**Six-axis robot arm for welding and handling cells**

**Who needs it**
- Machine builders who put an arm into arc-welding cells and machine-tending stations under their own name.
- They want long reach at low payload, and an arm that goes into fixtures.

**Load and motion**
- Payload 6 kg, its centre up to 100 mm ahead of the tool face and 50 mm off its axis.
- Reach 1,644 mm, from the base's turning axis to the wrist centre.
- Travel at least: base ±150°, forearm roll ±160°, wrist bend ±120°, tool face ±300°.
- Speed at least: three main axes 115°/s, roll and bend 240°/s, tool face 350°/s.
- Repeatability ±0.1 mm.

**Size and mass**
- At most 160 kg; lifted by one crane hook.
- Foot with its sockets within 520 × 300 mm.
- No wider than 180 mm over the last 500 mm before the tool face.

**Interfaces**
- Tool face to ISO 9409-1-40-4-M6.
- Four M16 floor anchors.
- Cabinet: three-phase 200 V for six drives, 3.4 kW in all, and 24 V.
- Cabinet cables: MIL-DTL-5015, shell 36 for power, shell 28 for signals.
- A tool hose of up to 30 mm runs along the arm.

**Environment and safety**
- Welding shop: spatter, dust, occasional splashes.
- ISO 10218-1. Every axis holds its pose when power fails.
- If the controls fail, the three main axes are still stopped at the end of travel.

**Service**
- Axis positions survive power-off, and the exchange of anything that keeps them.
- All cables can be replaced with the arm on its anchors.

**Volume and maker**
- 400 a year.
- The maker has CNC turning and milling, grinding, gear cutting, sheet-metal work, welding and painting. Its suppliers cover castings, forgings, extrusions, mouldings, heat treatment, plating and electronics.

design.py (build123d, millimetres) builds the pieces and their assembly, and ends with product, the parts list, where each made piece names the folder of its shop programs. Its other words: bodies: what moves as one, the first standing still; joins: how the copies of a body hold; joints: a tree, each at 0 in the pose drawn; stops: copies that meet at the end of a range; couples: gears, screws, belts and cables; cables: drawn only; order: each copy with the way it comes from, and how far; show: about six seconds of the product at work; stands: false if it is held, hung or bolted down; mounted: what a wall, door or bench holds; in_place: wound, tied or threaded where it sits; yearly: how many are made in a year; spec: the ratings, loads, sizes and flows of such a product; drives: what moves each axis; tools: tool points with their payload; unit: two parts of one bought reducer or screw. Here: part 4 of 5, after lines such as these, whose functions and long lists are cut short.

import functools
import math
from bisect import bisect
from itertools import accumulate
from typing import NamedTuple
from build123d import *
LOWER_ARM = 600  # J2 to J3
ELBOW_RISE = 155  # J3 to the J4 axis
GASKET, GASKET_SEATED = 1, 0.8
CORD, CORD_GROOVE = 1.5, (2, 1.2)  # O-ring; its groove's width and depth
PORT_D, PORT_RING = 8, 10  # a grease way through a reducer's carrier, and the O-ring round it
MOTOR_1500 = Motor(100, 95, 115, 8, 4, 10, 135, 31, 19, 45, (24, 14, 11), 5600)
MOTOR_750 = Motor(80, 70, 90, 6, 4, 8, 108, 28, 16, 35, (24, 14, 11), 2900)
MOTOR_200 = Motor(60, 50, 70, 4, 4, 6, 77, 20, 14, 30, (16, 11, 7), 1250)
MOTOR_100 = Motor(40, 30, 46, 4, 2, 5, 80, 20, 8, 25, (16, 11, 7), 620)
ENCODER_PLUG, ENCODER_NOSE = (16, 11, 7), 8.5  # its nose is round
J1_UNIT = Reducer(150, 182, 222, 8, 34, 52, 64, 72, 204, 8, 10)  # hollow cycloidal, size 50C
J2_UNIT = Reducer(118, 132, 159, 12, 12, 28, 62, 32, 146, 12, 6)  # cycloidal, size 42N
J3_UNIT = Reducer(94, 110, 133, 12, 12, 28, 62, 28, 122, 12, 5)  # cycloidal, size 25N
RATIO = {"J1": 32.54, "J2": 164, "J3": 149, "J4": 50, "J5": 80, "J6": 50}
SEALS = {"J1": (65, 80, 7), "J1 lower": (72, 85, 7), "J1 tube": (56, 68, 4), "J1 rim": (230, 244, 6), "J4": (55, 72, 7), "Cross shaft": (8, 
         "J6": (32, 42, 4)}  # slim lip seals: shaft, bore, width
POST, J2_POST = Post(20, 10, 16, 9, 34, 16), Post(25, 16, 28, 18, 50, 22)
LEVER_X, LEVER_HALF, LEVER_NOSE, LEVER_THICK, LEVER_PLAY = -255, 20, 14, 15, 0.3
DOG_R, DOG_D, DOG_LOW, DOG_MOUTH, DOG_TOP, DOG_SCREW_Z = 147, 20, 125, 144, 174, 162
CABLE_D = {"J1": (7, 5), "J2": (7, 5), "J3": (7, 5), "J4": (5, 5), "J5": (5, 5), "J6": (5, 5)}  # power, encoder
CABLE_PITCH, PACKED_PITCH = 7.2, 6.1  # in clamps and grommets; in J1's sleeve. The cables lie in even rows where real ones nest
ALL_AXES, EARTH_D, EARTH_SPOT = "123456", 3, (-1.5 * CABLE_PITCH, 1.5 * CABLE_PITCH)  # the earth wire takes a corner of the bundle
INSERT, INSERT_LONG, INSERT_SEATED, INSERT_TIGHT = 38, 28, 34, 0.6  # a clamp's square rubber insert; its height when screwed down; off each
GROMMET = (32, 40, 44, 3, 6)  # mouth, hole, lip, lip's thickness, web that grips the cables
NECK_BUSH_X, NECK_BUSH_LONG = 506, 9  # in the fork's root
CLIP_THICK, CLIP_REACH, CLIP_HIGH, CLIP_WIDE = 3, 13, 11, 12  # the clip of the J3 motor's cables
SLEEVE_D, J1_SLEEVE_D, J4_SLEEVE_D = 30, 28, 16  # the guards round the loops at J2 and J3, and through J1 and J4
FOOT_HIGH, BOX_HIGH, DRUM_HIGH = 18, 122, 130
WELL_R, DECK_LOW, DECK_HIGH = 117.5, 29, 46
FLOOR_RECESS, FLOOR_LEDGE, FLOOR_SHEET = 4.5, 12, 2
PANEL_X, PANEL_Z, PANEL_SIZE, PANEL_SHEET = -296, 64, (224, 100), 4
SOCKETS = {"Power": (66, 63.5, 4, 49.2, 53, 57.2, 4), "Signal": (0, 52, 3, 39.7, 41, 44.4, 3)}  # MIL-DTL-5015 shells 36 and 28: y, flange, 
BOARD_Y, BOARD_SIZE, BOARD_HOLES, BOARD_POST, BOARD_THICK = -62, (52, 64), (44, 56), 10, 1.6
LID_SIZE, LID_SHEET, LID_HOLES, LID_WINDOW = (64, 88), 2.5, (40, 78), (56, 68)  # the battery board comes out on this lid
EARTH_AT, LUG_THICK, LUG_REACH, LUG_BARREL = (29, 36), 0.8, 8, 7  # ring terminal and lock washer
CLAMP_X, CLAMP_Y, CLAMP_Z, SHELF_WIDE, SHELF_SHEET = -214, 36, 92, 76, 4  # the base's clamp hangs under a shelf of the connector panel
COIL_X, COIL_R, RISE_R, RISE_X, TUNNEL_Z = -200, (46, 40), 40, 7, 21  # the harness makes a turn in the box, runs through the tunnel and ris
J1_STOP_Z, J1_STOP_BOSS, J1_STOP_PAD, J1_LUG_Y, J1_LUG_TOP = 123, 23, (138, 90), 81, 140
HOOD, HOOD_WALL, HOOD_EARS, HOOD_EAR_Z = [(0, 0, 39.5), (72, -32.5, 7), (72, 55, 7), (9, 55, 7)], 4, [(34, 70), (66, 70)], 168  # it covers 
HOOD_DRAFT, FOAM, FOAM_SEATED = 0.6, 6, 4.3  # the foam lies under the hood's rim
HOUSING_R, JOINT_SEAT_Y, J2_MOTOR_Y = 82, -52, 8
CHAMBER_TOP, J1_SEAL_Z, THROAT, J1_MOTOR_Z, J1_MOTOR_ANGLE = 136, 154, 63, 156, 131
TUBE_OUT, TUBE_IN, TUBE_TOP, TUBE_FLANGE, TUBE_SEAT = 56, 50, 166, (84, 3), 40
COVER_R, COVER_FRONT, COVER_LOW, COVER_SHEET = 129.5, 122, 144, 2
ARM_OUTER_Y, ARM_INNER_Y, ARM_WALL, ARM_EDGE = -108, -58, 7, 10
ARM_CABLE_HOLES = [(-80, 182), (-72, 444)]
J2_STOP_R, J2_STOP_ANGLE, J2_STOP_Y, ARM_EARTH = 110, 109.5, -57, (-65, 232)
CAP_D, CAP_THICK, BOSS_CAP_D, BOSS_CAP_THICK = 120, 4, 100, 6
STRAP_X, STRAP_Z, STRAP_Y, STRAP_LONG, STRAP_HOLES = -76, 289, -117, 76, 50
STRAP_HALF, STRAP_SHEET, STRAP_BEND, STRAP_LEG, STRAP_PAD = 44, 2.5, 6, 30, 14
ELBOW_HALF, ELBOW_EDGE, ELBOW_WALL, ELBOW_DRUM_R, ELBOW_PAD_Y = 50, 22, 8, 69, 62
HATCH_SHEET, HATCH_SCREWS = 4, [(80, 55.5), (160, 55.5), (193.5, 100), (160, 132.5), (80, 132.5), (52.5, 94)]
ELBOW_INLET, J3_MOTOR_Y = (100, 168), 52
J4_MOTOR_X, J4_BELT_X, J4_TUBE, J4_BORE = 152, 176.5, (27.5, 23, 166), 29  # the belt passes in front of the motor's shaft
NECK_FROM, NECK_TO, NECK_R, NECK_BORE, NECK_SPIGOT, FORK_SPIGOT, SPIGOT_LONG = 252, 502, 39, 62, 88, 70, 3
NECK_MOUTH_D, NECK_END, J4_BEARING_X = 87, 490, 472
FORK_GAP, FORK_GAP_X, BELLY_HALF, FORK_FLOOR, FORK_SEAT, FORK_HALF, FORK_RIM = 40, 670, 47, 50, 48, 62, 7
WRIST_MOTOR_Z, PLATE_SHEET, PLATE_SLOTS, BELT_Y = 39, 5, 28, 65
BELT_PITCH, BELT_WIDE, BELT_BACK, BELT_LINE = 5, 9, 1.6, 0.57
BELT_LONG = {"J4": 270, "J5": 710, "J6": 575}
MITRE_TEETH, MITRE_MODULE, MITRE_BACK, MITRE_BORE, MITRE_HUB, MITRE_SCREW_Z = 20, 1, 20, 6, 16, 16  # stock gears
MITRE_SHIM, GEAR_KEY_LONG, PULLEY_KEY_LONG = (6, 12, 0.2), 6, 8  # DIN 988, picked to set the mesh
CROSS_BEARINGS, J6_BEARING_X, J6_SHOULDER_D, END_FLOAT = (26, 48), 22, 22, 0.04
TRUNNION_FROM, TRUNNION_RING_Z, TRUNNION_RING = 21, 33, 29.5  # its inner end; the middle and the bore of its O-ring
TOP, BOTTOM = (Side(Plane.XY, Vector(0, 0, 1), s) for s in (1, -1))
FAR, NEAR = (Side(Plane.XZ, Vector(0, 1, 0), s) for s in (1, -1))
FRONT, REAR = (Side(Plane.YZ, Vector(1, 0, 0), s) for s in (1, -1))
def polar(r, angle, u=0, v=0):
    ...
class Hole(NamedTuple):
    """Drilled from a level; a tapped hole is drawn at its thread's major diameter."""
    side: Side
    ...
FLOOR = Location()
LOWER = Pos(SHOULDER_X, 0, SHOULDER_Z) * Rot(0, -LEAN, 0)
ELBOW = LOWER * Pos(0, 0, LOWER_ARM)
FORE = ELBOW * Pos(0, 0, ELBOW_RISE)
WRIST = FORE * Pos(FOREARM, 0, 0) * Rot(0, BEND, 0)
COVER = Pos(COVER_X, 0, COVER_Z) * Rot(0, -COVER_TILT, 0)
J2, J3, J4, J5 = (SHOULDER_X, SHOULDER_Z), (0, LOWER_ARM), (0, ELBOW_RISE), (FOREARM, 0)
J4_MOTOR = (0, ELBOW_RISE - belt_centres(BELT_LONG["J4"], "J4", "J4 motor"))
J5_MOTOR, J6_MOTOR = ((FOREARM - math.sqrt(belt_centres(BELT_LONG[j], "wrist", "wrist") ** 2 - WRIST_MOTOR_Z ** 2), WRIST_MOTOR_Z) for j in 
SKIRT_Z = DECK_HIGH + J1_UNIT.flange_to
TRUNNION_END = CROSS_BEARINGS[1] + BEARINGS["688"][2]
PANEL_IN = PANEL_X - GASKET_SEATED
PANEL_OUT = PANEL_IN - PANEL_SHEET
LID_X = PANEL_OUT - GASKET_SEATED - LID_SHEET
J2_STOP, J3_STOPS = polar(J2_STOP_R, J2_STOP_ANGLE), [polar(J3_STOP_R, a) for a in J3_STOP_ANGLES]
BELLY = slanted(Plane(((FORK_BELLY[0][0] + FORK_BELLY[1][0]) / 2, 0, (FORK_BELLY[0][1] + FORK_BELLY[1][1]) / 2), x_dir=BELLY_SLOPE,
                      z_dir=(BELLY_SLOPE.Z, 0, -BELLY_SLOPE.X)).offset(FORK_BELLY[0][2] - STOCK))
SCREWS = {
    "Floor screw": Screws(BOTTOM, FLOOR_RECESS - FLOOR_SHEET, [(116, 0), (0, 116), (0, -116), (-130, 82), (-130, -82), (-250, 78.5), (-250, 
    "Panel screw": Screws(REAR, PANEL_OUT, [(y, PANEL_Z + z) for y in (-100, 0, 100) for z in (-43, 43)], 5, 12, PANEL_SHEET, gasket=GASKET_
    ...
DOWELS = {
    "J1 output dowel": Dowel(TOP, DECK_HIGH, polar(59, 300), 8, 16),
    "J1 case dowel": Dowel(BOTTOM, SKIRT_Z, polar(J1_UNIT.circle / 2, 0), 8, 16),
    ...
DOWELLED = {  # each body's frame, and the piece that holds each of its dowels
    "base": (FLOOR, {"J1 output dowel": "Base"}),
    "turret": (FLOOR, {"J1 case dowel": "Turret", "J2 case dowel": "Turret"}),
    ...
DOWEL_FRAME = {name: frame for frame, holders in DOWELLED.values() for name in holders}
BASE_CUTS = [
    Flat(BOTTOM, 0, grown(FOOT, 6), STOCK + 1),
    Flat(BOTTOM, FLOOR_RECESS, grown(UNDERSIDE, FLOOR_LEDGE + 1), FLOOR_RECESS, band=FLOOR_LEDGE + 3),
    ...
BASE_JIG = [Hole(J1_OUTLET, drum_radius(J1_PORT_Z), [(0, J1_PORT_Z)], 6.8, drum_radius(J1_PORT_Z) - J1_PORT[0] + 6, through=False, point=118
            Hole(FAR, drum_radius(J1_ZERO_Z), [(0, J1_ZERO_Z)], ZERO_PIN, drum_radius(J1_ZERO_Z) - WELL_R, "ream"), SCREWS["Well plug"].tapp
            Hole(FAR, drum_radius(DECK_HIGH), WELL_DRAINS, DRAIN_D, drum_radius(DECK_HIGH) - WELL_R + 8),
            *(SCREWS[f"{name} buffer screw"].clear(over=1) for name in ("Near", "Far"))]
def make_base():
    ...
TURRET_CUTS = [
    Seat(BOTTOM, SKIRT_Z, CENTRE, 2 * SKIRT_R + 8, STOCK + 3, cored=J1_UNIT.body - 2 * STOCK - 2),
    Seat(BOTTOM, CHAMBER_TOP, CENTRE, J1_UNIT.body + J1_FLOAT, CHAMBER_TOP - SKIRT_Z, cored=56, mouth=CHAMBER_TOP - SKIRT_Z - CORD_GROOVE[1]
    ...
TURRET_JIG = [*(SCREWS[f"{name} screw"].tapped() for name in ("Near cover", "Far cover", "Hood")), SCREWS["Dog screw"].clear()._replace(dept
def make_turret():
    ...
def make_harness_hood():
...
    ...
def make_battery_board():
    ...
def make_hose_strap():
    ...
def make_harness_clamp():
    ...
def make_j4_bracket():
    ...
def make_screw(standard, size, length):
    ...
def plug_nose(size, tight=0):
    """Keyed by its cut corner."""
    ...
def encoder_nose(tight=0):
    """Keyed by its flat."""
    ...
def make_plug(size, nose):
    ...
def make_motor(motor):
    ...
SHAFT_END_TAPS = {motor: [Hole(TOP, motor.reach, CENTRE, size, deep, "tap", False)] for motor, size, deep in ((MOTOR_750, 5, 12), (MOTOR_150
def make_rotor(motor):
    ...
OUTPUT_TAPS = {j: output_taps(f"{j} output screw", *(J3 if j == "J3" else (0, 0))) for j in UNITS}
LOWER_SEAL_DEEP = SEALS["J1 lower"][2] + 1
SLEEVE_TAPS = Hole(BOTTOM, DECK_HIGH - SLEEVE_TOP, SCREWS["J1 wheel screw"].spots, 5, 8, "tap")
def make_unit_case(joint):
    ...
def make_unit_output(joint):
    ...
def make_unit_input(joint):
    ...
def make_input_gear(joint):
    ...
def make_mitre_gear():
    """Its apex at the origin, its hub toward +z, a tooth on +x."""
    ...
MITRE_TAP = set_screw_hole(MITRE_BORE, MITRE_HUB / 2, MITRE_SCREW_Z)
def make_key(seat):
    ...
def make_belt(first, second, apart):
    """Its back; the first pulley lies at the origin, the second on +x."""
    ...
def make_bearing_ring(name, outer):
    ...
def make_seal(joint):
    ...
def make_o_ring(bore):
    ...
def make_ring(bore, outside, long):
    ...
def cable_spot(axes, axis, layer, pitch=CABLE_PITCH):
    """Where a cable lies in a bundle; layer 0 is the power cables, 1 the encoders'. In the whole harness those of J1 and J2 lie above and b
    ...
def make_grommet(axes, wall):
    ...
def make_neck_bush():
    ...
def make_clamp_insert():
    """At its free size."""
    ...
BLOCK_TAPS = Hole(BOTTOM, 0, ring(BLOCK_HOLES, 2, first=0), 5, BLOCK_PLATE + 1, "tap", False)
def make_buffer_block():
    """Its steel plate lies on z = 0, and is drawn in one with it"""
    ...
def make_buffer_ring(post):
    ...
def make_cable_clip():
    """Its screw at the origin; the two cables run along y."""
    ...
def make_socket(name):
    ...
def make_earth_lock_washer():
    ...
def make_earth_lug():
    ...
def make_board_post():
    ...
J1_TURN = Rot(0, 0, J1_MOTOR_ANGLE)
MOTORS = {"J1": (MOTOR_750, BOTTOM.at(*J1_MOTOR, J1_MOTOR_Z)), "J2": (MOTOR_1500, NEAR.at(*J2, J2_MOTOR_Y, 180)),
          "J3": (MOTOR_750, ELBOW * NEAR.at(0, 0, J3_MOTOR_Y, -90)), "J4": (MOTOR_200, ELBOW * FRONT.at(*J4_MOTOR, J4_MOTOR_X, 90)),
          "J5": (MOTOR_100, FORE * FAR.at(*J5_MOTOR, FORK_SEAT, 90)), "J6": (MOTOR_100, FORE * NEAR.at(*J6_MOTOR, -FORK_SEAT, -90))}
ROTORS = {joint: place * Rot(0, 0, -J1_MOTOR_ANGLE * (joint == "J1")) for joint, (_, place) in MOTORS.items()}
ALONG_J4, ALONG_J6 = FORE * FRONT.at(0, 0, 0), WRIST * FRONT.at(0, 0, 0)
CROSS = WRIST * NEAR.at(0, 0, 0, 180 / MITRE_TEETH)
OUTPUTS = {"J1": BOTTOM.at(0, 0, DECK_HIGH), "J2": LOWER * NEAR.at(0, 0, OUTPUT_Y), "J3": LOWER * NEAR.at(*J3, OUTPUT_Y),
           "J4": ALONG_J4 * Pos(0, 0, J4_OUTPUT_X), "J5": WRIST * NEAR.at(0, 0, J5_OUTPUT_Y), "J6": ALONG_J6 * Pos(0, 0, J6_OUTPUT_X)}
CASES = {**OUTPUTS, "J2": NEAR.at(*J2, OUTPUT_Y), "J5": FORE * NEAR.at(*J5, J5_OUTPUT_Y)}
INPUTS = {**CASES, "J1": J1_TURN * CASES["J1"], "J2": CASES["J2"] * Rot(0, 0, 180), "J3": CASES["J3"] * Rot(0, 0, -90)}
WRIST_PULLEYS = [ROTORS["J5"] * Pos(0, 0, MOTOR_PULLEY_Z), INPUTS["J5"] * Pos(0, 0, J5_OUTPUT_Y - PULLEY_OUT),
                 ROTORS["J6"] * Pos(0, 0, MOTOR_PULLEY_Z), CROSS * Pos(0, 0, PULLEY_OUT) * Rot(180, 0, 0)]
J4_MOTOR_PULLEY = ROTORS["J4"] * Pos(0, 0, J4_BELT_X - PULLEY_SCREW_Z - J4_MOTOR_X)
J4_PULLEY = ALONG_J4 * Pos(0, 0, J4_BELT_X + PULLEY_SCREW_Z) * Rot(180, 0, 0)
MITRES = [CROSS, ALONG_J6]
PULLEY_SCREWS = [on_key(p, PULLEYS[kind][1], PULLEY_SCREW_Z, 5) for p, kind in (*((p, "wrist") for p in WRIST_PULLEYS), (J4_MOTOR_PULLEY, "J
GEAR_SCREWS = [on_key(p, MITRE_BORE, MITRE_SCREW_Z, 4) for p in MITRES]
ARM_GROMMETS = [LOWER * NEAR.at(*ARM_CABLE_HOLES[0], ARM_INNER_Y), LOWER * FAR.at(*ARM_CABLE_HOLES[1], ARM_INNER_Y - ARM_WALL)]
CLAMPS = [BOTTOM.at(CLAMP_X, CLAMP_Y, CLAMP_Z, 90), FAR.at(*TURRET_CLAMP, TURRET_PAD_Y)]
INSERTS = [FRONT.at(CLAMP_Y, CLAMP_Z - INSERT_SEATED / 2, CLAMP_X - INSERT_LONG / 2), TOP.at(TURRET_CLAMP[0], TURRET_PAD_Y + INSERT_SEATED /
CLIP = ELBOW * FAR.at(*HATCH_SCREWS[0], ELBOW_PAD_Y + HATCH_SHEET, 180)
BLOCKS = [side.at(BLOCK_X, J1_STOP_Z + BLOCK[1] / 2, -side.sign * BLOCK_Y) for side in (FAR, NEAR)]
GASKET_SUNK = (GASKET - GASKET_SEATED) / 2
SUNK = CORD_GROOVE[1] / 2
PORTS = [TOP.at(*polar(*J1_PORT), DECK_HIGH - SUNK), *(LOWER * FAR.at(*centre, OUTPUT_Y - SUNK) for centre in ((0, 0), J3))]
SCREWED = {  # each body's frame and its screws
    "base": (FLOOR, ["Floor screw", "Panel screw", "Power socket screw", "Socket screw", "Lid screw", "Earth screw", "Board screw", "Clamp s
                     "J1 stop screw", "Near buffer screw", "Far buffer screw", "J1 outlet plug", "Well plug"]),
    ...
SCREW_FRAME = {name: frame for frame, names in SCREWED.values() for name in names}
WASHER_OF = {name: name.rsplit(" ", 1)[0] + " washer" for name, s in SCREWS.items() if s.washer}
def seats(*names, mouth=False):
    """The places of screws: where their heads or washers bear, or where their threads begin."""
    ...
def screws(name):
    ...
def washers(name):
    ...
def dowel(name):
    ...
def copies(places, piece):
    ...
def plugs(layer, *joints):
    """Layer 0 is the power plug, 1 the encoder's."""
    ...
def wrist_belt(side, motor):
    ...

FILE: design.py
EARTH_POINTS = seats("Earth screw", "Turret earth screw", "Arm earth screw", mouth=True)
POSTS = [p * Pos(0, 0, POST.sunk) for p in seats("J1 stop screw", "J3 stop screw", mouth=True)]
J2_POST_AT = LOWER * FAR.at(*J2_STOP, J2_STOP_Y)

if __name__ == "__main__":
    assembly = Compound(children=[
        FLOOR * make_base(),  # Base-1
        Pos(0, 0, FLOOR_RECESS - FLOOR_SHEET) * make_floor_plate(),  # Floor plate-1
        FRONT.at(0, 0, PANEL_OUT) * make_connector_panel(),  # Connector panel-1
        FRONT.at(0, 0, PANEL_IN - GASKET_SUNK) * make_panel_gasket(),  # Panel gasket-1
        Pos(0, 0, CLAMP_Z) * make_clamp_shelf(),  # Clamp shelf-1
        REAR.at(SOCKETS["Power"][0], PANEL_Z, PANEL_OUT) * make_socket("Power"),  # Power socket-1
        REAR.at(SOCKETS["Signal"][0], PANEL_Z, PANEL_OUT) * make_socket("Signal"),  # Signal socket-1
        *copies(EARTH_POINTS, make_earth_lock_washer()),  # Earth lock washer
        *copies([p * Pos(0, 0, LUG_THICK) for p in EARTH_POINTS], make_earth_lug()),  # Earth lug
        FRONT.at(0, 0, LID_X) * make_battery_lid(),  # Battery lid-1
        FRONT.at(0, 0, LID_X + LID_SHEET - GASKET_SUNK) * make_lid_gasket(),  # Lid gasket-1
        *copies([FRONT.at(*p, LID_X) for p in SCREWS["Board screw"].spots], make_board_post()),  # Board post
        FRONT.at(BOARD_Y, PANEL_Z, LID_X + BOARD_POST) * make_battery_board(),  # Battery board-1
        *copies([p * Pos(-CLAMP.runs()[-1][1].X / 2, 0, 0) for p in CLAMPS], make_harness_clamp()),  # Harness clamp
        *copies(INSERTS, make_clamp_insert()),  # Clamp insert
        FLOOR * make_j1_cable_tube(),  # J1 cable tube-1
        *copies(POSTS, make_stop_sleeve()),  # Stop sleeve
        *copies(POSTS[1:], make_buffer_ring(POST)),  # Buffer
        J2_POST_AT * make_j2_stop_sleeve(),  # J2 stop sleeve-1
        J2_POST_AT * make_buffer_ring(J2_POST),  # J2 buffer-1
        Pos(LEVER_X, 0, J1_STOP_Z) * make_stop_lever(),  # Stop lever-1
        *copies(BLOCKS, make_buffer_block()),  # J1 buffer
        Pos(DOG_R, 0, 0) * make_stop_dog(),  # Stop dog-1
        OUTPUTS["J1"] * make_unit_output("J1"),  # J1 reducer carrier-1
        CASES["J1"] * make_unit_case("J1"),  # J1 reducer case-1
        INPUTS["J1"] * make_unit_input("J1"),  # J1 reducer input-1
        Pos(0, 0, SKIRT_Z + SUNK) * make_o_ring(J1_UNIT.body),  # J1 case O-ring-1
        J1_TURN * make_j1_wheel(),  # J1 centre gear-1
        Pos(0, 0, CHAMBER_TOP) * make_bearing_ring("6813", False),  # J1 bearing inner ring-1
        Pos(0, 0, CHAMBER_TOP) * make_bearing_ring("6813", True),  # J1 bearing outer ring-1
        BOTTOM.at(0, 0, J1_SEAL_Z) * make_seal("J1"),  # J1 seal-1
        TOP.at(0, 0, J1_SEAL_Z) * make_seal("J1 tube"),  # J1 tube seal-1
        BOTTOM.at(0, 0, DRUM_HIGH) * make_seal("J1 rim"),  # J1 rim seal-1
        TOP.at(0, 0, DECK_HIGH + LOWER_SEAL_DEEP - SEALS["J1 lower"][2]) * make_seal("J1 lower"),  # J1 lower seal-1
        *copies(PORTS, make_o_ring(PORT_RING)),  # Port O-ring
        FLOOR * make_turret(),  # Turret-1
        FLOOR * make_harness_hood(),  # Harness hood-1
        FLOOR * make_hood_seal(),  # Hood seal-1
        COVER * make_cover_wall(),  # Cover wall-1
        COVER * Pos(0, 0, -COVER_SHEET) * make_cover_top(),  # Cover top-1
        *copies([MOTORS["J1"][1], MOTORS["J3"][1]], make_motor(MOTOR_750)),  # Motor 750 W
        *copies([ROTORS["J1"], ROTORS["J3"]], make_rotor(MOTOR_750)),  # Rotor 750 W
        *copies([MOTORS[j][1] * Pos(0, 0, SUNK) for j in ("J1", "J3")], make_o_ring(MOTOR_750.pilot)),  # Motor O-ring
        ROTORS["J1"] * make_j1_pinion(),  # J1 pinion-1
        ROTORS["J1"] * Pos(0, 0, PINION_TO) * make_pinion_washer(),  # Pinion washer-1
        CASES["J2"] * make_unit_case("J2"),  # J2 reducer case-1
        OUTPUTS["J2"] * make_unit_output("J2"),  # J2 reducer carrier-1
        INPUTS["J2"] * make_input_gear("J2"),  # J2 reducer input-1
        NEAR.at(*J2, JOINT_SEAT_Y + SUNK) * make_o_ring(J2_UNIT.body),  # J2 case O-ring-1
        MOTORS["J2"][1] * make_motor(MOTOR_1500),  # Motor 1500 W-1
        ROTORS["J2"] * make_rotor(MOTOR_1500),  # Rotor 1500 W-1
        MOTORS["J2"][1] * Pos(0, 0, SUNK) * make_o_ring(MOTOR_1500.pilot),  # J2 motor O-ring-1
        *copies(plugs(0, "J1", "J2", "J3"), make_plug(MOTOR_750.plug, plug_nose(MOTOR_750.plug))),  # Large plug
        *copies(plugs(1, *MOTORS), make_plug(ENCODER_PLUG, encoder_nose())),  # Encoder plug
        LOWER * make_lower_arm(),  # Lower arm-1
        LOWER * NEAR.at(0, 0, ARM_OUTER_Y + CAP_THICK) * make_shoulder_cap(),  # Shoulder cap-1
        LOWER * NEAR.at(*J3, ARM_OUTER_Y + CAP_THICK) * make_boss_cap(),  # Boss cap-1
        LOWER * FRONT.at(ARM_OUTER_Y - 1, STRAP_Z, STRAP_X - STRAP_HALF - STRAP_SHEET, 180) * make_hose_strap(),  # Hose strap-1
        *copies(ARM_GROMMETS, make_grommet("3456", ARM_WALL)),  # Arm grommet
        ELBOW * NEAR.at(*ELBOW_INLET, ELBOW_HALF, -90) * make_grommet("456", ELBOW_WALL),  # Elbow grommet-1
        FORE * FRONT.at(0, 0, NECK_BUSH_X, -90) * make_neck_bush(),  # Neck grommet-1
        CASES["J3"] * make_unit_case("J3"),  # J3 reducer case-1
        OUTPUTS["J3"] * make_unit_output("J3"),  # J3 reducer carrier-1
        INPUTS["J3"] * make_input_gear("J3"),  # J3 reducer input-1
        ELBOW * NEAR.at(0, 0, JOINT_SEAT_Y + SUNK) * make_o_ring(J3_UNIT.body),  # J3 case O-ring-1
        ELBOW * make_elbow(),  # Elbow housing-1
        ELBOW * make_elbow_cover(),  # Elbow cover-1
        ELBOW * NEAR.at(0, 0, ELBOW_PAD_Y + HATCH_SHEET) * make_elbow_hatch(),  # Elbow hatch-1
        CLIP * make_cable_clip(),  # Cable clip-1
        ELBOW * REAR.at(-BRACKET_PAST, J4_MOTOR[1], J4_MOTOR_X + BRACKET.thick) * make_j4_bracket(),  # J4 bracket-1
        MOTORS["J4"][1] * make_motor(MOTOR_200),  # Motor 200 W-1
        ROTORS["J4"] * make_rotor(MOTOR_200),  # Rotor 200 W-1
        J4_MOTOR_PULLEY * make_j4_motor_pulley(),  # J4 motor pulley-1
        J4_PULLEY * make_j4_pulley(),  # J4 pulley-1
        ELBOW * FRONT.at(*J4, J4_BELT_X, -90) * make_belt("J4", "J4 motor", J4[1] - J4_MOTOR[1]),  # J4 belt-1
        CASES["J4"] * make_unit_case("J4"),  # J4 reducer case-1
        OUTPUTS["J4"] * make_unit_output("J4"),  # J4 reducer output-1
        INPUTS["J4"] * make_unit_input("J4"),  # J4 reducer input-1
        FORE * REAR.at(0, 0, J4_BEARING_X + J4_BEARING[2] + SEALS["J4"][2]) * make_seal("J4"),  # J4 seal-1
        ALONG_J4 * Pos(0, 0, J4_BEARING_X) * make_bearing_ring("6811", False),  # J4 bearing inner ring-1
        ALONG_J4 * Pos(0, 0, J4_BEARING_X) * make_bearing_ring("6811", True),  # J4 bearing outer ring-1
        ALONG_J4 * make_neck_ring(),  # Neck ring-1
        ALONG_J4 * make_j4_shaft(),  # J4 shaft-1
        ALONG_J4 * make_fork_flange(),  # Fork flange-1
        ALONG_J4 * make_j4_adapter(),  # J4 adapter-1
        ALONG_J4 * make_j4_cable_tube(),  # J4 cable tube-1
        FORE * make_neck(),  # Neck-1
        FORE * make_fork(),  # Fork-1
        FORE * make_near_belt_cover(),  # Near belt cover-1
        FORE * make_far_belt_cover(),  # Far belt cover-1
        *copies([FORE * NEAR.at(0, 0, y) for y in (GASKET_SUNK - FORK_HALF, FORK_HALF + GASKET - GASKET_SUNK)], make_belt_cover_gasket()),  # Belt cover gasket
        FORE * BELLY.at(0, 0, -GASKET_SUNK) * make_belly_gasket(),  # Belly gasket-1
        FORE * BELLY.at(0, 0, GASKET_SEATED) * make_belly_cover(),  # Belly cover-1
        *copies([FORE * NEAR.at(*J5_MOTOR, FORK_SEAT + PLATE_SHEET), FORE * FAR.at(*J6_MOTOR, -FORK_SEAT - PLATE_SHEET)], make_wrist_motor_plate()),  # Wrist motor plate
        *copies([MOTORS["J5"][1], MOTORS["J6"][1]], make_motor(MOTOR_100)),  # Motor 100 W
        *copies([ROTORS["J5"], ROTORS["J6"]], make_rotor(MOTOR_100)),  # Rotor 100 W
        *copies(plugs(0, "J4", "J5", "J6"), make_plug(MOTOR_100.plug, plug_nose(MOTOR_100.plug))),  # Small plug
        *copies(WRIST_PULLEYS, make_wrist_pulley()),  # Wrist pulley
        wrist_belt(1, J5_MOTOR),  # J5 belt-1
        wrist_belt(-1, J6_MOTOR),  # J6 belt-1
        CASES["J5"] * make_unit_case("J5"),  # J5 reducer case-1
        OUTPUTS["J5"] * make_unit_output("J5"),  # J5 reducer output-1
        INPUTS["J5"] * make_unit_input("J5"),  # J5 reducer input-1
        WRIST * make_wrist_housing(),  # Wrist housing-1
        WRIST * NEAR.at(0, 0, 0) * make_trunnion(),  # Trunnion-1
        WRIST * NEAR.at(0, 0, -TRUNNION_RING_Z) * make_o_ring(TRUNNION_RING),  # Trunnion O-ring-1
        WRIST * FAR.at(0, 0, -TRUNNION_FROM - SEALS["Cross shaft"][2]) * make_seal("Cross shaft"),  # Cross shaft seal-1
        WRIST * NEAR.at(0, 0, -TRUNNION_END) * make_bearing_retainer(),  # Bearing retainer-1
        WRIST * NEAR.at(0, 0, LARGE[2] - FORK_FLOOR) * make_bearing_ring("6810", False),  # J5 bearing inner ring-1
        WRIST * NEAR.at(0, 0, LARGE[2] - FORK_FLOOR) * make_bearing_ring("6810", True),  # J5 bearing outer ring-1
        CROSS * make_cross_shaft(),  # Cross shaft-1
        CROSS * make_pulley_spacer(),  # Pulley spacer-1
        *copies([CROSS * Pos(0, 0, z) for z in CROSS_BEARINGS], make_bearing_ring("688", False)),  # Cross bearing inner ring
        *copies([CROSS * Pos(0, 0, z) for z in CROSS_BEARINGS], make_bearing_ring("688", True)),  # Cross bearing outer ring
        *copies(MITRES, make_mitre_gear()),  # Mitre gear
        *copies([p * Pos(0, 0, MITRE_BACK) for p in MITRES], make_ring(*MITRE_SHIM)),  # Mitre shim
        *copies(MITRES, make_key(GEAR_KEYSEAT)),  # Gear key
        CROSS * make_key(PULLEY_KEYSEAT),  # Pulley key-1
        ALONG_J6 * make_j6_shaft(),  # J6 shaft-1
        ALONG_J6 * make_j6_spacer(),  # J6 spacer-1
        ALONG_J6 * Pos(0, 0, J6_BEARING_X) * make_bearing_ring("6901", False),  # J6 bearing inner ring-1
        ALONG_J6 * Pos(0, 0, J6_BEARING_X) * make_bearing_ring("6901", True),  # J6 bearing outer ring-1
        CASES["J6"] * make_unit_case("J6"),  # J6 reducer case-1
        OUTPUTS["J6"] * make_unit_output("J6"),  # J6 reducer output-1
        INPUTS["J6"] * make_unit_input("J6"),  # J6 reducer input-1
        ALONG_J6 * make_nose_cap(),  # Nose cap-1
        WRIST * REAR.at(0, 0, J6_SEAL_X + SEALS["J6"][2]) * make_seal("J6"),  # J6 seal-1
        ALONG_J6 * make_tool_flange(),  # Tool flange-1
        *copies(PULLEY_SCREWS, make_screw("ISO4026", 3, 5)),  # Pulley screw
        *copies(GEAR_SCREWS, make_screw("ISO4026", 3, 4)),  # Gear screw
        *washers("J1 grease plug"),  # J1 grease washer
        *washers("J2 grease plug"),  # J2 grease washer
        *washers("J3 grease plug"),  # J3 grease washer
        *washers("J2 outlet plug"),  # J2 outlet washer
        *washers("J3 outlet plug"),  # J3 outlet washer
        *washers("Bracket screw"),  # Bracket washer
        *washers("Hood screw"),  # Hood washer
        *washers("Lid screw"),  # Lid washer
        *washers("Clamp screw"),  # Clamp washer
        *washers("Near plate screw"),  # Near plate washer
        *washers("Far plate screw"),  # Far plate washer
        *screws("Floor screw"),  # Floor screw
        *screws("Panel screw"),  # Panel screw
        *screws("Power socket screw"),  # Power socket screw
        *screws("Socket screw"),  # Socket screw
        *screws("Lid screw"),  # Lid screw
        *screws("Earth screw"),  # Earth screw
        *screws("Turret earth screw"),  # Turret earth screw
        *screws("Arm earth screw"),  # Arm earth screw
        *screws("J1 stop screw"),  # J1 stop screw
        *screws("Near buffer screw"),  # Near buffer screw
        *screws("Far buffer screw"),  # Far buffer screw
        *screws("Dog screw"),  # Dog screw
        *screws("Well plug"),  # Well plug
        *screws("Hood screw"),  # Hood screw
        *screws("J2 stop screw"),  # J2 stop screw
        *screws("J3 stop screw"),  # J3 stop screw
        *screws("Turret clamp screw"),  # Turret clamp screw
        *screws("Board screw"),  # Board screw
        *screws("Clamp screw"),  # Clamp screw
        *screws("J1 tube screw"),  # J1 tube screw
        *screws("J1 output screw"),  # J1 output screw
        *screws("J1 case screw"),  # J1 case screw
        *screws("J1 wheel screw"),  # J1 wheel screw
        *screws("J1 motor screw"),  # J1 motor screw
        *screws("J1 pinion screw"),  # J1 pinion screw
        *screws("J1 grease plug"),  # J1 grease plug
        *screws("J1 outlet plug"),  # J1 outlet plug
        *screws("Dress plug"),  # Dress plug
        *screws("Eye plug"),  # Eye plug
        *screws("Near cover screw"),  # Near cover screw
        *screws("Far cover screw"),  # Far cover screw
        *screws("J2 case screw"),  # J2 case screw
        *screws("J2 motor screw"),  # J2 motor screw
        *screws("J2 gear screw"),  # J2 gear screw
        *screws("J2 grease plug"),  # J2 grease plug
        *screws("J2 outlet plug"),  # J2 outlet plug
        *screws("J2 output screw"),  # J2 output screw
        *screws("Shoulder cap screw"),  # Shoulder cap screw
        *screws("Front strap screw"),  # Front strap screw
        *screws("Rear strap screw"),  # Rear strap screw
        *screws("J3 output screw"),  # J3 output screw
        *screws("Boss cap screw"),  # Boss cap screw
        *screws("J3 case screw"),  # J3 case screw
        *screws("J3 motor screw"),  # J3 motor screw
        *screws("J3 gear screw"),  # J3 gear screw
        *screws("J3 grease plug"),  # J3 grease plug
        *screws("J3 outlet plug"),  # J3 outlet plug
        *screws("Elbow cover screw"),  # Elbow cover screw
        *screws("Hatch screw"),  # Hatch screw
        *screws("Clip screw"),  # Clip screw
        *screws("Bracket screw"),  # Bracket screw
        *screws("J4 motor screw"),  # J4 motor screw
        *screws("J4 case screw"),  # J4 case screw
        *screws("J4 output screw"),  # J4 output screw
        *screws("Shaft rear screw"),  # Shaft rear screw
        *screws("Shaft front screw"),  # Shaft front screw
        *screws("Neck rear screw"),  # Neck rear screw
        *screws("Neck front screw"),  # Neck front screw
        *screws("Belly screw"),  # Belly screw
        *screws("Near belt cover screw"),  # Near belt cover screw
        *screws("Far belt cover screw"),  # Far belt cover screw
        *screws("Near plate screw"),  # Near plate screw
        *screws("Far plate screw"),  # Far plate screw
        *screws("J5 motor screw"),  # J5 motor screw
        *screws("J6 motor screw"),  # J6 motor screw
        *screws("J5 case screw"),  # J5 case screw
        *screws("J5 output screw"),  # J5 output screw
        *screws("Trunnion screw"),  # Trunnion screw
        *screws("Retainer screw"),  # Retainer screw
        *screws("Wrist grease plug"),  # Wrist grease plug
        *screws("Wrist outlet plug"),  # Wrist outlet plug
        *screws("J6 case screw"),  # J6 case screw
        *screws("J6 output screw"),  # J6 output screw
        dowel("J1 output dowel"),  # J1 output dowel-1
        dowel("J1 case dowel"),  # J1 case dowel-1
        dowel("J2 case dowel"),  # J2 case dowel-1
        dowel("J2 output dowel"),  # J2 output dowel-1
        dowel("J3 output dowel"),  # J3 output dowel-1
        dowel("J3 case dowel"),  # J3 case dowel-1
        dowel("J4 case dowel"),  # J4 case dowel-1
        dowel("J4 output dowel"),  # J4 output dowel-1
        dowel("Neck ring dowel"),  # Neck ring dowel-1
        dowel("Shaft rear dowel"),  # Shaft rear dowel-1
        dowel("Shaft front dowel"),  # Shaft front dowel-1
        dowel("Neck rear dowel"),  # Neck rear dowel-1
        dowel("Neck front dowel"),  # Neck front dowel-1
        dowel("J5 case dowel"),  # J5 case dowel-1
        dowel("J5 output dowel"),  # J5 output dowel-1
        dowel("J6 case dowel"),  # J6 case dowel-1
        dowel("J6 output dowel"),  # J6 output dowel-1
    ])


# ================================================================ product
def place(frame, x, y, z):
    return [round(v, 4) for v in (frame * Pos(x, y, z)).position]


def way(frame, x, y, z):
    return [round(v, 6) for v in ((frame * Pos(x, y, z)).position - frame.position).normalized()]


def move(frame, by):
    return [round(v, 4) for v in (frame * Pos(*by)).position - frame.position]


def named(*names):
    """Copies' names: a set of screws gives all of its own, a piece without a number its first."""
    return [c for n in names for c in ([f"{n}-{k + 1}" for k in range(len(SCREWS[n].spots))] if n in SCREWS else [n if n[-1].isdigit() and n[-2] == "-" else f"{n}-1"])]


def numbers(name, *which):
    return [f"{name}-{k}" for k in which]


def put(names, frame=None, towards=None, travel=60):
    return {"put": [n if n[0] == "@" else c for n in names for c in named(n)], **({"from": way(frame, *towards), "travel": travel} if frame is not None else {})}


def screwed(name):
    return put([name], SCREW_FRAME[name], SCREWS[name].side.out, SCREWS[name].length + 20)


def washer_copies(name):
    return numbers(WASHER_OF[name], *range(1, len(SCREWS[name].spots) + 1)) if name in WASHER_OF else []


def on_washers(name):
    return put(washer_copies(name), SCREW_FRAME[name], SCREWS[name].side.out, 25), screwed(name)


def stacked(name, *under, over=()):
    """A set of screws, with the copies that go on before and after it; each argument is one step."""
    outward = SCREW_FRAME[name], SCREWS[name].side.out, 30
    return [*(put(names, *outward) for names in under), screwed(name), *([put(over, *outward)] if over else [])]


def earthed(name, k):
    return stacked(name, [f"Earth lock washer-{k}"], [f"Earth lug-{k}"])


def screwed_from_the_side(name):
    """Each screw is brought in between two flanges, and then driven."""
    s = SCREWS[name]
    return [{"put": [copy], "path": [move(FORE, s.side.out * (s.length + 5)), move(FORE, (0, 2 * u, 2 * v))]} for copy, (u, v) in zip(named(name), s.spots)]


def plugged_from_below(k, across):
    return {"put": [f"Small plug-{k - 3}", f"Encoder plug-{k}"], "path": [move(FORE, step) for step in ((0, 0, -4.3), (30 * across, 16 * across, 0), (0, 0, -120))]}

def set_screw(name, k):
    return put([f"{name}-{k}"], {"Pulley screw": PULLEY_SCREWS, "Gear screw": GEAR_SCREWS}[name][k - 1], UP, 14)


def plugged(k):
    return put([power_plug(k), f"Encoder plug-{k}"], plugs(0, f"J{k}")[0], UP, 6)


def power_plug(k):
    return f"Large plug-{k}" if k < 4 else f"Small plug-{k - 3}"


def dowelled(*names):
    return [put([f"{name} dowel"], DOWEL_FRAME[f"{name} dowel"], DOWELS[f"{name} dowel"].side.out, 40) for name in names]


def stop(sleeve, buffer, at):
    """A buffer is pushed on to its post from the foot, and the post is set in its seat."""
    name = f"stop with {buffer}"
    return group(name, put([sleeve]), put([buffer], at, DOWN, 50)), put([f"@{name}"], at, UP, 30)


def geared(k):
    return put([f"Mitre shim-{k}"], MITRES[k - 1], DOWN, 20), put([f"Gear key-{k}"], MITRES[k - 1], AHEAD, 12), put([f"Mitre gear-{k}"], MITRES[k - 1], DOWN, 30), set_screw("Gear screw", k)


def group(name, *steps):
    return {"group": name, "steps": list(steps)}


def unit(joint):
    return [f"{joint} reducer {part}" for part in ("case", "carrier" if joint < "J4" else "output", "input")]


def rings(name, k=1):
    return [f"{name} inner ring-{k}", f"{name} outer ring-{k}"]


def made(folder, material, finish, cuts=()):
    threads = [t for c in cuts if isinstance(c, Hole) for t in c.threads()]
    return {"folder": folder, "material": material, "finish": finish, **({"threads": threads} if threads else {})}


def bought(name, finish, grams, material="steel", taps=()):
    return {"bought": name, "finish": finish, "material": material, "grams": grams, **({"threads": [t for h in taps for t in h.threads()]} if taps else {})}


def motor_pieces(watts, motor, torque, amps):
    name = f"AC servo motor {watts} W 200 V {amps} A, {torque} N m at 3000 rpm, frame {motor.frame}, with key, shaft seal, 24 V brake, absolute encoder and thermal protector"
    return {f"Motor {watts} W": bought(name, "#1d1e20 paint", round(0.78 * motor.grams), "aluminium"),
            f"Rotor {watts} W": bought(name, "steel", round(0.22 * motor.grams), taps=SHAFT_END_TAPS.get(motor))}


def unit_pieces(joint, name, grams):
    case, output, shaft = unit(joint)
    name = f"{name}, {RATIO[joint]}:1"
    return {case: bought(name, "blackened steel", grams[0]), output: bought(name, "blackened steel", grams[1], taps=[OUTPUT_TAPS[joint]]),
            shaft: bought(name, "steel", grams[2], taps=[SLEEVE_TAPS] * (joint == "J1"))}


def bearing_pieces(name, standard, grams):
    return {f"{name} {ring} ring": bought(f"ball bearing {standard}", "steel", grams / 2) for ring in ("inner", "outer")}


def hinge(name, on, moves, frame, span=None):
    return {"name": name, "type": "hinge", "on": on, "moves": moves, "at": place(frame, 0, 0, 0), "axis": way(frame, *UP), **({"range": span} if span else {})}


UP, DOWN, AHEAD, BEHIND, LEFT, RIGHT = (0, 0, 1), (0, 0, -1), (1, 0, 0), (-1, 0, 0), (0, 1, 0), (0, -1, 0)
BLUE, BLACK = "#2a6cc0 paint", "#1d1e20 paint"
# The foundry ages the A356 links to T6 and stress-relieves the iron, which their process sheets leave out
IRON, CAST_ALU, ALU, GEAR_STEEL, MILD = "ductile iron", "aluminium A356", "aluminium 6061-T6", "case-hardening steel 16MnCr5", "mild steel S235"

# The harness: for each axis a power cable (U, V, W, earth, brake pair) and a shielded encoder cable. A station on its way is
# (body, frame, point, heading, the way that its cables lie side by side, the axes whose cables pass there).
# The loops are about 630 long at J2 and 590 at J3; the ends of the ranges take 600 and 560. A corrugated sleeve guards each, tied to the harness at its ends.
# Between its clamps in base and turret the harness is about 1,000 long, in a braided sleeve, and has no twist at J1's zero: 170 degrees a metre at the ends of the range.
# Its turn in the base's box lets the connector panel out with the clamp, and its loop in the column takes up the swing.
# From the elbow's grommet to the neck's, the wrist's four cables have no jackets: their cores and spiral-shielded data pairs lie loose and greased in a braided sleeve,
# which is tied to the jackets at both ends, and have no twist at J4's zero. They are drawn as whole cables
CLIP_CABLES = HATCH_SCREWS[0][0] - CLIP_REACH, ELBOW_PAD_Y + HATCH_SHEET + CLIP_HIGH / 2
IN_BASE_CLAMP, IN_TURRET_CLAMP = ([(body, insert, (0, 0, z), UP, AHEAD, ALL_AXES) for z in (0, INSERT_LONG)] for body, insert in zip(("base", "turret"), INSERTS))
COIL_Y = CLAMP_Y - 2 * COIL_R[0]
J1_LOOP = [(body, FLOOR, point, heading, across, ALL_AXES) for body, point, heading, across in (
    ("base", (*polar(COIL_R[0], 50, COIL_X, COIL_Y + COIL_R[0]), 73.5), (6, -5, -0.7), (5, 6, 0)),
    ("base", (COIL_X + COIL_R[0], COIL_Y + COIL_R[0], 68), (0, -6, -1), AHEAD),
    ("base", (COIL_X, COIL_Y, 55), (-5, 0, -1), RIGHT),
    ("base", (COIL_X - COIL_R[1], COIL_Y + COIL_R[1], 42), (0, 5, -1), BEHIND),
    ("base", (COIL_X, COIL_Y + 2 * COIL_R[1], 29), (5, 0, -1), LEFT),
    ("base", (-128, 0, TUNNEL_Z), AHEAD, LEFT),
    ("base", (RISE_X - RISE_R, 0, TUNNEL_Z), AHEAD, LEFT),
    ("base", (RISE_X, 0, TUNNEL_Z + RISE_R), UP, LEFT),
    ("turret", (4, -7, TUBE_TOP), (0, -1, 10), LEFT),
    ("turret", (20, -13, 226), (6, -0.5, 10), LEFT),
    ("turret", (76, -16, 263), (10, -1, 0), LEFT),
    ("turret", (117, -25, 223), (0, -2, -10), LEFT),
    ("turret", (80, -31, 183), (-10, 1.5, -1), LEFT),
    ("turret", (39, 8, 187), (-2, 10, 3), AHEAD))]
J2_LOOP = [
    ("turret", FLOOR, (8, 42, 304), (-3, 2, 4), (4, 0, 3), "3456"),
    ("turret", FLOOR, (-42, 86, 362), (-3, 2, 4), (4, 0, 3), "3456"),
    ("lower arm", LOWER, (-232, 150, 118), (0, 0, 1), AHEAD, "3456"),
    ("lower arm", LOWER, (-180, 76, 216), (1, -1.2, 0.1), (1, 1, 0), "3456"),
    ("lower arm", LOWER, (-112, 12, 196), (4, -3, -1.5), (3, 4, 0), "3456"),
]
J3_LOOP = [
    ("lower arm", LOWER, (-104, 8, LOWER_ARM - 105), (-1, 2, 3), (3, 0, 1), "3456"),
    ("elbow", ELBOW, (-110, 135, 35), (1, 1, 3), (3, 0, -1), "3456"),
    ("elbow", ELBOW, (35, 128, 152), (3, -1, 1), (1, 0, -3), "3456"),
]
INLET_INNER_Y = ELBOW_HALF - ELBOW_WALL - GROMMET[3] - 1
J4_RUN = [
    ("elbow", ELBOW, (ELBOW_INLET[0], INLET_INNER_Y, ELBOW_INLET[1] - CABLE_PITCH / 2), RIGHT, DOWN, "56"),
    ("elbow", ELBOW, (140, 0, ELBOW_RISE), AHEAD, DOWN, "56"),
    ("forearm", FORE, (NECK_FROM + 20, 0, 0), AHEAD, DOWN, "56"),
    ("forearm", FORE, (NECK_TO, 0, 0), AHEAD, DOWN, "56"),
]
ROUTE = [
    *IN_BASE_CLAMP,
    *J1_LOOP,
    *IN_TURRET_CLAMP,
    ("turret", FLOOR, (11.5, 62, 280), (-5, 2, -1), (-1, 3, 6), "1"),
    ("turret", FLOOR, (46, 26, 290), (1, 0.1, 2), AHEAD, "2"),
    ("turret", FLOOR, (70, 50, 350), (3, 0, 2), (2, 0, -3), "2"),
    *J2_LOOP,
    ("lower arm", LOWER, (ARM_CABLE_HOLES[0][0], -30, ARM_CABLE_HOLES[0][1]), RIGHT, AHEAD, "3456"),
    ("lower arm", LOWER, (ARM_CABLE_HOLES[0][0], -63, ARM_CABLE_HOLES[0][1]), RIGHT, AHEAD, "3456"),
    ("lower arm", LOWER, (ARM_CABLE_HOLES[0][0], -91, ARM_CABLE_HOLES[0][1] + 28), UP, AHEAD, "3456"),
    ("lower arm", LOWER, (ARM_CABLE_HOLES[1][0], -91, ARM_CABLE_HOLES[1][1] - 28), UP, AHEAD, "3456"),
    ("lower arm", LOWER, (ARM_CABLE_HOLES[1][0], -63, ARM_CABLE_HOLES[1][1]), LEFT, AHEAD, "3456"),
    ("lower arm", LOWER, (ARM_CABLE_HOLES[1][0], -50, ARM_CABLE_HOLES[1][1]), LEFT, AHEAD, "3456"),
    *J3_LOOP,
    *(("elbow", ELBOW, (*CLIP_CABLES, z), DOWN, RIGHT, "3") for z in (HATCH_SCREWS[0][1] + 16, -22)),
    ("elbow", ELBOW, (38, 74, -54), BEHIND, RIGHT, "3"),
    ("elbow", ELBOW, (ELBOW_INLET[0], 58, ELBOW_INLET[1]), RIGHT, DOWN, "456"),
    ("elbow", ELBOW, (ELBOW_INLET[0], INLET_INNER_Y, ELBOW_INLET[1]), RIGHT, DOWN, "456"),
    ("elbow", ELBOW, (96, -22, 173), RIGHT, DOWN, "4"),
    ("elbow", ELBOW, (96, -44, 151), DOWN, LEFT, "4"),
    *J4_RUN[1:-1],
    ("forearm", FORE, (NECK_BUSH_X + NECK_BUSH_LONG, 0, 0), AHEAD, DOWN, "56"),
    ("forearm", FORE, (560, 16, 6), AHEAD, DOWN, "6"),
]
PLUG_END = {"J1": -1, "J2": 1, "J3": 1, "J4": 1, "J5": 1, "J6": -1}
CARRIER = {"J1": "turret", "J2": "turret", "J3": "elbow", "J4": "elbow", "J5": "forearm", "J6": "forearm"}
SOCKET_BACK, SOCKETS_Y = PANEL_OUT + 16, [socket[0] for socket in SOCKETS.values()]


def station(body, frame, point, heading, across, spot):
    return [body, place(frame, *Plane(point, x_dir=across, z_dir=heading).from_local_coords(spot)), way(frame, *heading)]


def lug_end(body, k, leaving=1):
    return [body, place(EARTH_POINTS[k], LUG_REACH, 0, LUG_THICK + LUG_BARREL), way(EARTH_POINTS[k], 0, 0, leaving)]


def cable(joint, layer):
    """Layer 0 is the power cable, 1 the encoder's."""
    size, plug = (MOTORS[joint][0].plug, ENCODER_PLUG)[layer], plugs(layer, joint)[0]
    u, v = cable_spot(ALL_AXES, joint[1], layer)
    points = [["base", [SOCKET_BACK, SOCKETS_Y[layer] + u, PANEL_Z + v], list(AHEAD)]]
    for stage in ROUTE:
        if joint[1] in stage[5]:
            points.append(station(*stage[:5], cable_spot(stage[5], joint[1], layer, PACKED_PITCH if stage in J1_LOOP else CABLE_PITCH)))
    end = PLUG_END[joint]
    points.append([CARRIER[joint], place(plug, end * size[0] / 2, 0, size[2] / 2), way(plug, -end, 0, 0)])
    return {"d": CABLE_D[joint][layer], "finish": "black rubber", "through": points}


def sleeve(loop, d=SLEEVE_D):
    return {"d": d, "finish": "black plastic", "through": [station(*s[:5], (0, 0)) for s in loop]}


product = {
    "name": "Six-axis industrial robot arm, 6 kg, 1644 mm reach",
    "yearly": 400,
    "pieces": {
        "Base": made("base", IRON, BLUE, BASE_CUTS + BASE_JIG),
        "Turret": made("turret", IRON, BLUE, TURRET_CUTS + TURRET_JIG),
        "Lower arm": made("lower_arm", IRON, BLUE, LOWER_ARM_CUTS + LOWER_ARM_JIG),
        "Elbow housing": made("elbow", CAST_ALU, BLUE, ELBOW_CUTS),
        "Elbow cover": made("elbow_cover", CAST_ALU, BLUE),
        "Neck": made("neck", CAST_ALU, BLUE),
        "Fork": made("fork", CAST_ALU, BLUE, FORK_CUTS),
        "Near belt cover": made("near_belt_cover", CAST_ALU, BLUE),
        "Far belt cover": made("far_belt_cover", CAST_ALU, BLUE),
        "Wrist housing": made("wrist_housing", CAST_ALU, BLUE, WRIST_CUTS + WRIST_JIG),
        "Cover wall": made("cover_wall", MILD, BLACK),
        "Cover top": made("cover_top", MILD, BLACK),
        "Floor plate": made("floor_plate", MILD, "zinc steel"),
        "Connector panel": made("connector_panel", MILD, "zinc steel", PANEL.drilled),
        "Battery lid": made("battery_lid", MILD, "zinc steel"),
        "Clamp shelf": made("clamp_shelf", MILD, "zinc steel", SHELF.drilled),
        "Panel gasket": made("panel_gasket", "rubber NBR", "black rubber"),
        "Lid gasket": made("lid_gasket", "rubber NBR", "black rubber"),
        "Harness hood": made("harness_hood", "PA6-GF30", "black plastic"),
        "Harness clamp": made("harness_clamp", MILD, "zinc steel"),
        "Pinion washer": made("pinion_washer", MILD, "zinc steel"),
        "Shoulder cap": made("shoulder_cap", ALU, BLUE),
        "Boss cap": made("boss_cap", ALU, BLUE),
        "Hose strap": made("hose_strap", MILD, BLUE),
        "Elbow hatch": made("elbow_hatch", ALU, BLUE),
        "J4 bracket": made("j4_bracket", MILD, "zinc steel", BRACKET_JIG),
        "Wrist motor plate": made("wrist_motor_plate", MILD, "zinc steel", WRIST_MOTOR_PLATE.drilled),
        "Belly cover": made("belly_cover", MILD, BLACK),
        "Belly gasket": made("belly_gasket", "rubber NBR", "black rubber"),
        "Belt cover gasket": made("belt_cover_gasket", "rubber NBR", "black rubber"),
        "Stop sleeve": made("stop_sleeve", "steel C45", "blackened steel"),
        "J2 stop sleeve": made("j2_stop_sleeve", "steel C45", "blackened steel"),
        "Stop dog": made("stop_dog", "steel C45", BLUE, DOG_JIG),
        "Stop lever": made("stop_lever", "structural steel S355", "zinc steel"),
        "Battery board": made("battery_board", "FR4", "green"),
        "J1 cable tube": made("j1_cable_tube", "acetal (POM)", "black plastic"),
        "J4 cable tube": made("j4_cable_tube", "acetal (POM)", "white plastic"),
        "J1 pinion": made("j1_pinion", GEAR_STEEL, "steel"),
        "J1 centre gear": made("j1_wheel", GEAR_STEEL, "steel"),
        "J4 adapter": made("j4_adapter", ALU, "aluminium"),
        "Neck ring": made("neck_ring", ALU, BLUE, NECK_RING_CUTS),
        "J4 shaft": made("j4_shaft", ALU, "aluminium", J4_SHAFT_JIG),
        "Fork flange": made("fork_flange", ALU, BLUE),
        "J4 motor pulley": made("j4_motor_pulley", ALU, "aluminium", pulley_jig("J4 motor")),
        "J4 pulley": made("j4_pulley", ALU, "aluminium", pulley_jig("J4")),
        "Wrist pulley": made("wrist_pulley", ALU, "aluminium", pulley_jig("wrist")),
        "Trunnion": made("trunnion", "steel C45", "steel", TRUNNION_CUTS),
        "Bearing retainer": made("bearing_retainer", MILD, "zinc steel"),
        "Pulley spacer": made("pulley_spacer", ALU, "aluminium"),
        "Cross shaft": made("cross_shaft", "steel C45", "steel"),
        "J6 shaft": made("j6_shaft", "steel C45", "steel"),
        "J6 spacer": made("j6_spacer", ALU, "aluminium"),
        "Nose cap": made("nose_cap", ALU, BLUE),
        "Tool flange": made("tool_flange", "stainless steel 303", "stainless steel", TOOL_FLANGE_CUTS),
        **motor_pieces(1500, MOTOR_1500, 4.78, 9), **motor_pieces(750, MOTOR_750, 2.39, 4.4), **motor_pieces(200, MOTOR_200, 0.64, 1.6), **motor_pieces(100, MOTOR_100, 0.32, 1),
        **unit_pieces("J1", "hollow cycloidal reducer size 50C, 490 N m, with angular-contact bearings and main seal", (6600, 7300, 700)),
        **unit_pieces("J2", "cycloidal reducer size 42N, 412 N m, with angular-contact bearings and input gear", (2200, 4100, 260)),
        **unit_pieces("J3", "cycloidal reducer size 25N, 245 N m, with angular-contact bearings and input gear", (1400, 2400, 430)),
        **unit_pieces("J4", "hollow strain wave reducer size 25, 39 N m, with crossed-roller bearing for 258 N m of tilt", (620, 620, 300)),
        **unit_pieces("J5", "strain wave reducer size 17, 22 N m, with crossed-roller bearing and keyed input shaft", (520, 150, 40)),
        **unit_pieces("J6", "strain wave reducer size 14, 7 N m, with crossed-roller bearing and keyed input shaft", (400, 100, 30)),
        # Both rings of each bearing are pressed, so those that run fast have the wider clearance C3.
        **bearing_pieces("J1 bearing", "6813-2RS C3", 130), **bearing_pieces("J4 bearing", "6811-2RS", 83), **bearing_pieces("J5 bearing", "6810-2RS", 52),
        **bearing_pieces("Cross bearing", "688-2RS C3", 4), **bearing_pieces("J6 bearing", "6901-2RS C3", 10),
        "Mitre gear": bought("stock mitre gear module 1, 20 teeth, bore 6 with keyway, hardened", "blackened steel", 19, taps=[MITRE_TAP]),
        "Mitre shim": bought("shim ring DIN 988 {} x {} x {}".format(*MITRE_SHIM), "steel", 0.13),
        "Gear key": bought(f"parallel key DIN 6885 A 2 x 2 x {GEAR_KEY_LONG}", "steel", 0.17),
        "Pulley key": bought(f"parallel key DIN 6885 A 3 x 3 x {PULLEY_KEY_LONG}", "steel", 0.52),
        **{name: {"bought": f"ISO2338 {pin.d}x{pin.length}"} for name, pin in DOWELS.items()},
        **{f"{j} belt": bought(f"toothed belt HTD {long}-5M-{BELT_WIDE}", "black rubber", round(long / 27), "rubber") for j, long in BELT_LONG.items()},
        **{f"{j} seal": bought("shaft seal NBR, slim, {} x {} x {}".format(*size), "black rubber", round(size[1] * size[2] / 20), "rubber NBR") for j, size in SEALS.items()},
        **{f"{name} O-ring": {"bought": f"ORING {bore}x{CORD}"} for name, bore in (("J1 case", J1_UNIT.body), ("J2 case", J2_UNIT.body), ("J3 case", J3_UNIT.body), ("J2 motor", MOTOR_1500.pilot), ("Motor", MOTOR_750.pilot), ("Port", PORT_RING),
                                                                                      ("Trunnion", TRUNNION_RING))},
        "Buffer": bought("polyurethane spring ring, 90 Shore A, 34 x 16, for a post of 20", "black rubber", 12, "TPU"),
        "J2 buffer": bought("polyurethane spring ring, 95 Shore A, 50 x 28, for a post of 25", "black rubber", 50, "TPU"),
        "J1 buffer": bought("polyurethane stop buffer, 95 Shore A, 60 x 18 x 40, bonded to a steel plate of 5 with two M5", "black rubber", 93, "TPU", [BLOCK_TAPS]),
        "Arm grommet": bought("split cable grommet with strain relief for a hole of 40, 8 cables", "black rubber", 16, "rubber"),
        "Elbow grommet": bought("split cable grommet with strain relief for a hole of 40, 6 cables", "black rubber", 17, "rubber"),
        "Neck grommet": bought("split cable grommet with strain relief for a pipe of 62, 4 cables", "black rubber", 44, "rubber"),
        "Cable clip": bought("screwed cable clip for two cables of 7 and 5", "black plastic", 2, "PA6"),
        "Clamp insert": bought("split cable clamp insert, EPDM of 45 Shore A, 38 x 38 x 28, for 3 cables of 7, 9 of 5 and 1 of 3", "black rubber", 38, "rubber EPDM"),
        "Hood seal": bought(f"self-adhesive closed-cell foam rubber strip {HOOD_WALL} x {FOAM}", "black rubber", 2, "foam"),
        **{washer: bought("copper sealing ring DIN 7603 A {:.0f} x {} x {}".format(*SCREWS[name].washer), "copper", 0.5, "copper") if "plug" in name
           else {"bought": f"ISO7089 M{SCREWS[name].size}", "finish": "blackened steel"} for name, washer in WASHER_OF.items()},
        "Power socket": bought("panel socket MIL-DTL-5015 shell 36 with flange gasket, insert 36-7, 500 V: 7 contacts of 23 A and 40 of 13 A", "dark grey paint", 150, "aluminium"),
        "Signal socket": bought("panel socket MIL-DTL-5015 shell 28 with flange gasket, 37 pins, 5 A", "dark grey paint", 95, "aluminium"),
        "Large plug": bought("keyed servo plug, 6 poles, 250 V 30 A peak", "black plastic", 12, "PA6"),
        "Small plug": bought("keyed servo plug, 6 poles, 250 V 6 A peak", "black plastic", 4, "PA6"),
        "Encoder plug": bought("encoder plug with a round nose, 6 poles, 30 V 1 A", "black plastic", 4, "PA6"),
        "Earth lug": bought("earth lug: ring terminal DIN 46234 4-2.5, tinned, bent up", "zinc steel", 1, "copper"),
        "Earth lock washer": bought("toothed lock washer DIN 6797 A 4.3", "zinc steel", 0.14),
        "Board post": {"bought": f"STANDOFF M3x{BOARD_POST}"},
        "Pulley screw": {"bought": "ISO4026 M3x5"}, "Gear screw": {"bought": "ISO4026 M3x4"},
        **{name: {"bought": f"{s.standard} M{s.size}x{s.length}", "finish": BLUE if "cap screw" in name or "strap screw" in name else "zinc steel" if name == "Dress plug" else "blackened steel"} for name, s in SCREWS.items()},
    },
    "bodies": {name: named(*pieces, *DOWELLED.get(name, (None, []))[1], *(c for s in SCREWED.get(name, (None, []))[1] for c in (s, *washer_copies(s)))) for name, pieces in {
        "base": ["Base", "J1 reducer carrier", "J1 lower seal", "J1 rim seal"],
        "turret": ["Turret", "Cover wall", "Cover top", "J1 reducer case", "J1 case O-ring", "J1 bearing outer ring", "J1 seal", "Motor 750 W-1", "Motor O-ring-1", "J2 reducer case",
                   "J2 case O-ring", "Motor 1500 W", "J2 motor O-ring", *numbers("Large plug", 1, 2), *numbers("Encoder plug", 1, 2), "Harness clamp-2", "Clamp insert-2", "Earth lock washer-2", "Earth lug-2",
                   "J1 tube seal", "Harness hood", "Hood seal", "Stop dog"],
        "J1 rotor": ["Rotor 750 W-1", "J1 pinion", "Pinion washer"],
        "J1 input": ["J1 reducer input", "J1 centre gear", "J1 bearing inner ring"],
        "J2 rotor": ["Rotor 1500 W", "J2 reducer input"],
        "lower arm": ["Lower arm", "J2 reducer carrier", "J3 reducer carrier", "Shoulder cap", "Boss cap", "Hose strap", "J2 stop sleeve", "J2 buffer", *numbers("Arm grommet", 1, 2),
                      "Earth lock washer-3", "Earth lug-3", *numbers("Port O-ring", 2, 3)],
        "elbow": ["Elbow housing", "Elbow cover", "Elbow hatch", "J3 reducer case", "J3 case O-ring", "Motor 750 W-2", "Motor O-ring-2", "J4 bracket", "Motor 200 W", "J4 belt",
                  "Neck ring", "Neck", "J4 bearing outer ring",
                  "J4 reducer case", "J4 seal", "Elbow grommet", *numbers("Stop sleeve", 2, 3), *numbers("Buffer", 1, 2), "Large plug-3", "Small plug-1", *numbers("Encoder plug", 3, 4), "Cable clip"],
        "J3 rotor": ["Rotor 750 W-2", "J3 reducer input"],
        "J4 rotor": ["Rotor 200 W", "J4 motor pulley", "Pulley screw-5"],
        "J4 input": ["J4 reducer input", "J4 pulley", "Pulley screw-6"],
        "forearm": ["J4 reducer output", "J4 adapter", "J4 cable tube", "J4 shaft", "Fork flange", "J4 bearing inner ring",
                    "Fork", "Near belt cover", "Far belt cover", "Belly cover", "J5 belt", "J6 belt", "J5 reducer case",
                    "Neck grommet", "Belly gasket", *numbers("Belt cover gasket", 1, 2), "J5 bearing outer ring", *numbers("Wrist motor plate", 1, 2), *numbers("Motor 100 W", 1, 2),
                    *numbers("Small plug", 2, 3), *numbers("Encoder plug", 5, 6)],
        "J5 rotor": ["Rotor 100 W-1", "Wrist pulley-1", "Pulley screw-1"],
        "J5 input": ["J5 reducer input", "Wrist pulley-2", "Pulley screw-2"],
        "J6 rotor": ["Rotor 100 W-2", "Wrist pulley-3", "Pulley screw-3"],
        "wrist": ["Wrist housing", "J5 reducer output", "Trunnion", "J5 bearing inner ring", *numbers("Cross bearing outer ring", 1, 2), "J6 bearing outer ring", "J6 spacer", "J6 reducer case", "Nose cap", "J6 seal",
                  "Trunnion O-ring", "Cross shaft seal", "Bearing retainer"],
        "cross shaft": ["Cross shaft", *numbers("Cross bearing inner ring", 1, 2), "Mitre gear-1", "Mitre shim-1", "Gear key-1", "Gear screw-1", "Wrist pulley-4", "Pulley spacer", "Pulley key", "Pulley screw-4"],
        "J6 input": ["J6 reducer input", "J6 shaft", "J6 bearing inner ring", "Mitre gear-2", "Mitre shim-2", "Gear key-2", "Gear screw-2"],
        "flange": ["Tool flange", "J6 reducer output"],
    }.items()},
    "joins": [[*named(a, b), kind] for a, b, kind in [
        ("Cover top", "Cover wall", "weld"),  # TIG, along the outer corner
        ("Clamp shelf", "Connector panel", "weld"),  # TIG, a fillet along its upper side
        *((post, "Battery lid", "press") for post in numbers("Board post", 1, 2, 3, 4)),
        ("Buffer-1", "Stop sleeve-2", "press"), ("Buffer-2", "Stop sleeve-3", "press"), ("J2 buffer", "J2 stop sleeve", "press"),
        # Dowels are m6 in reamed holes, and keys sit in P9 seats; both are drawn size on size
        *((pin, holder, "press") for _, holders in DOWELLED.values() for pin, holder in holders.items()),
        ("Gear key-1", "Cross shaft", "press"), ("Pulley key", "Cross shaft", "press"), ("Gear key-2", "J6 shaft", "press"),
        ("Arm grommet-1", "Lower arm", "press"), ("Arm grommet-2", "Lower arm", "press"), ("Elbow grommet", "Elbow housing", "press"), ("Neck grommet", "Fork", "press"),
        # The J6 shaft, which its one bearing locates, is k5. The other shafts under inner rings are j5, which grips by the bearing's own undersize; they are drawn size on size
        ("J1 bearing outer ring", "Turret", "press"), ("J1 bearing inner ring", "J1 centre gear", "press"), ("J1 seal", "Turret", "press"), ("J1 lower seal", "J1 reducer carrier", "press"),
        ("J4 bearing outer ring", "Neck", "press"), ("J4 bearing inner ring", "Fork flange", "press"), ("J4 seal", "Neck", "press"),
        ("J1 tube seal", "Turret", "press"), ("J1 rim seal", "Base", "press"), ("Cross shaft seal", "Trunnion", "press"),
        ("J6 seal", "Nose cap", "press"), ("J5 bearing outer ring", "Fork", "press"), ("J5 bearing inner ring", "Trunnion", "press"),
        *((f"Cross bearing {ring} ring-{k}", seat, "press") for k in (1, 2) for ring, seat in (("inner", "Cross shaft"), ("outer", "Trunnion"))),
        ("J6 bearing inner ring", "J6 shaft", "press"), ("J6 bearing outer ring", "Wrist housing", "press"),
        # A plug is pushed home and held by its own latch, which isn't drawn
        *((plug, f"Motor {motor}", "press") for k, motor in enumerate(("750 W-1", "1500 W", "750 W-2", "200 W", "100 W-1", "100 W-2"), 1) for plug in (power_plug(k), f"Encoder plug-{k}")),
    ]],
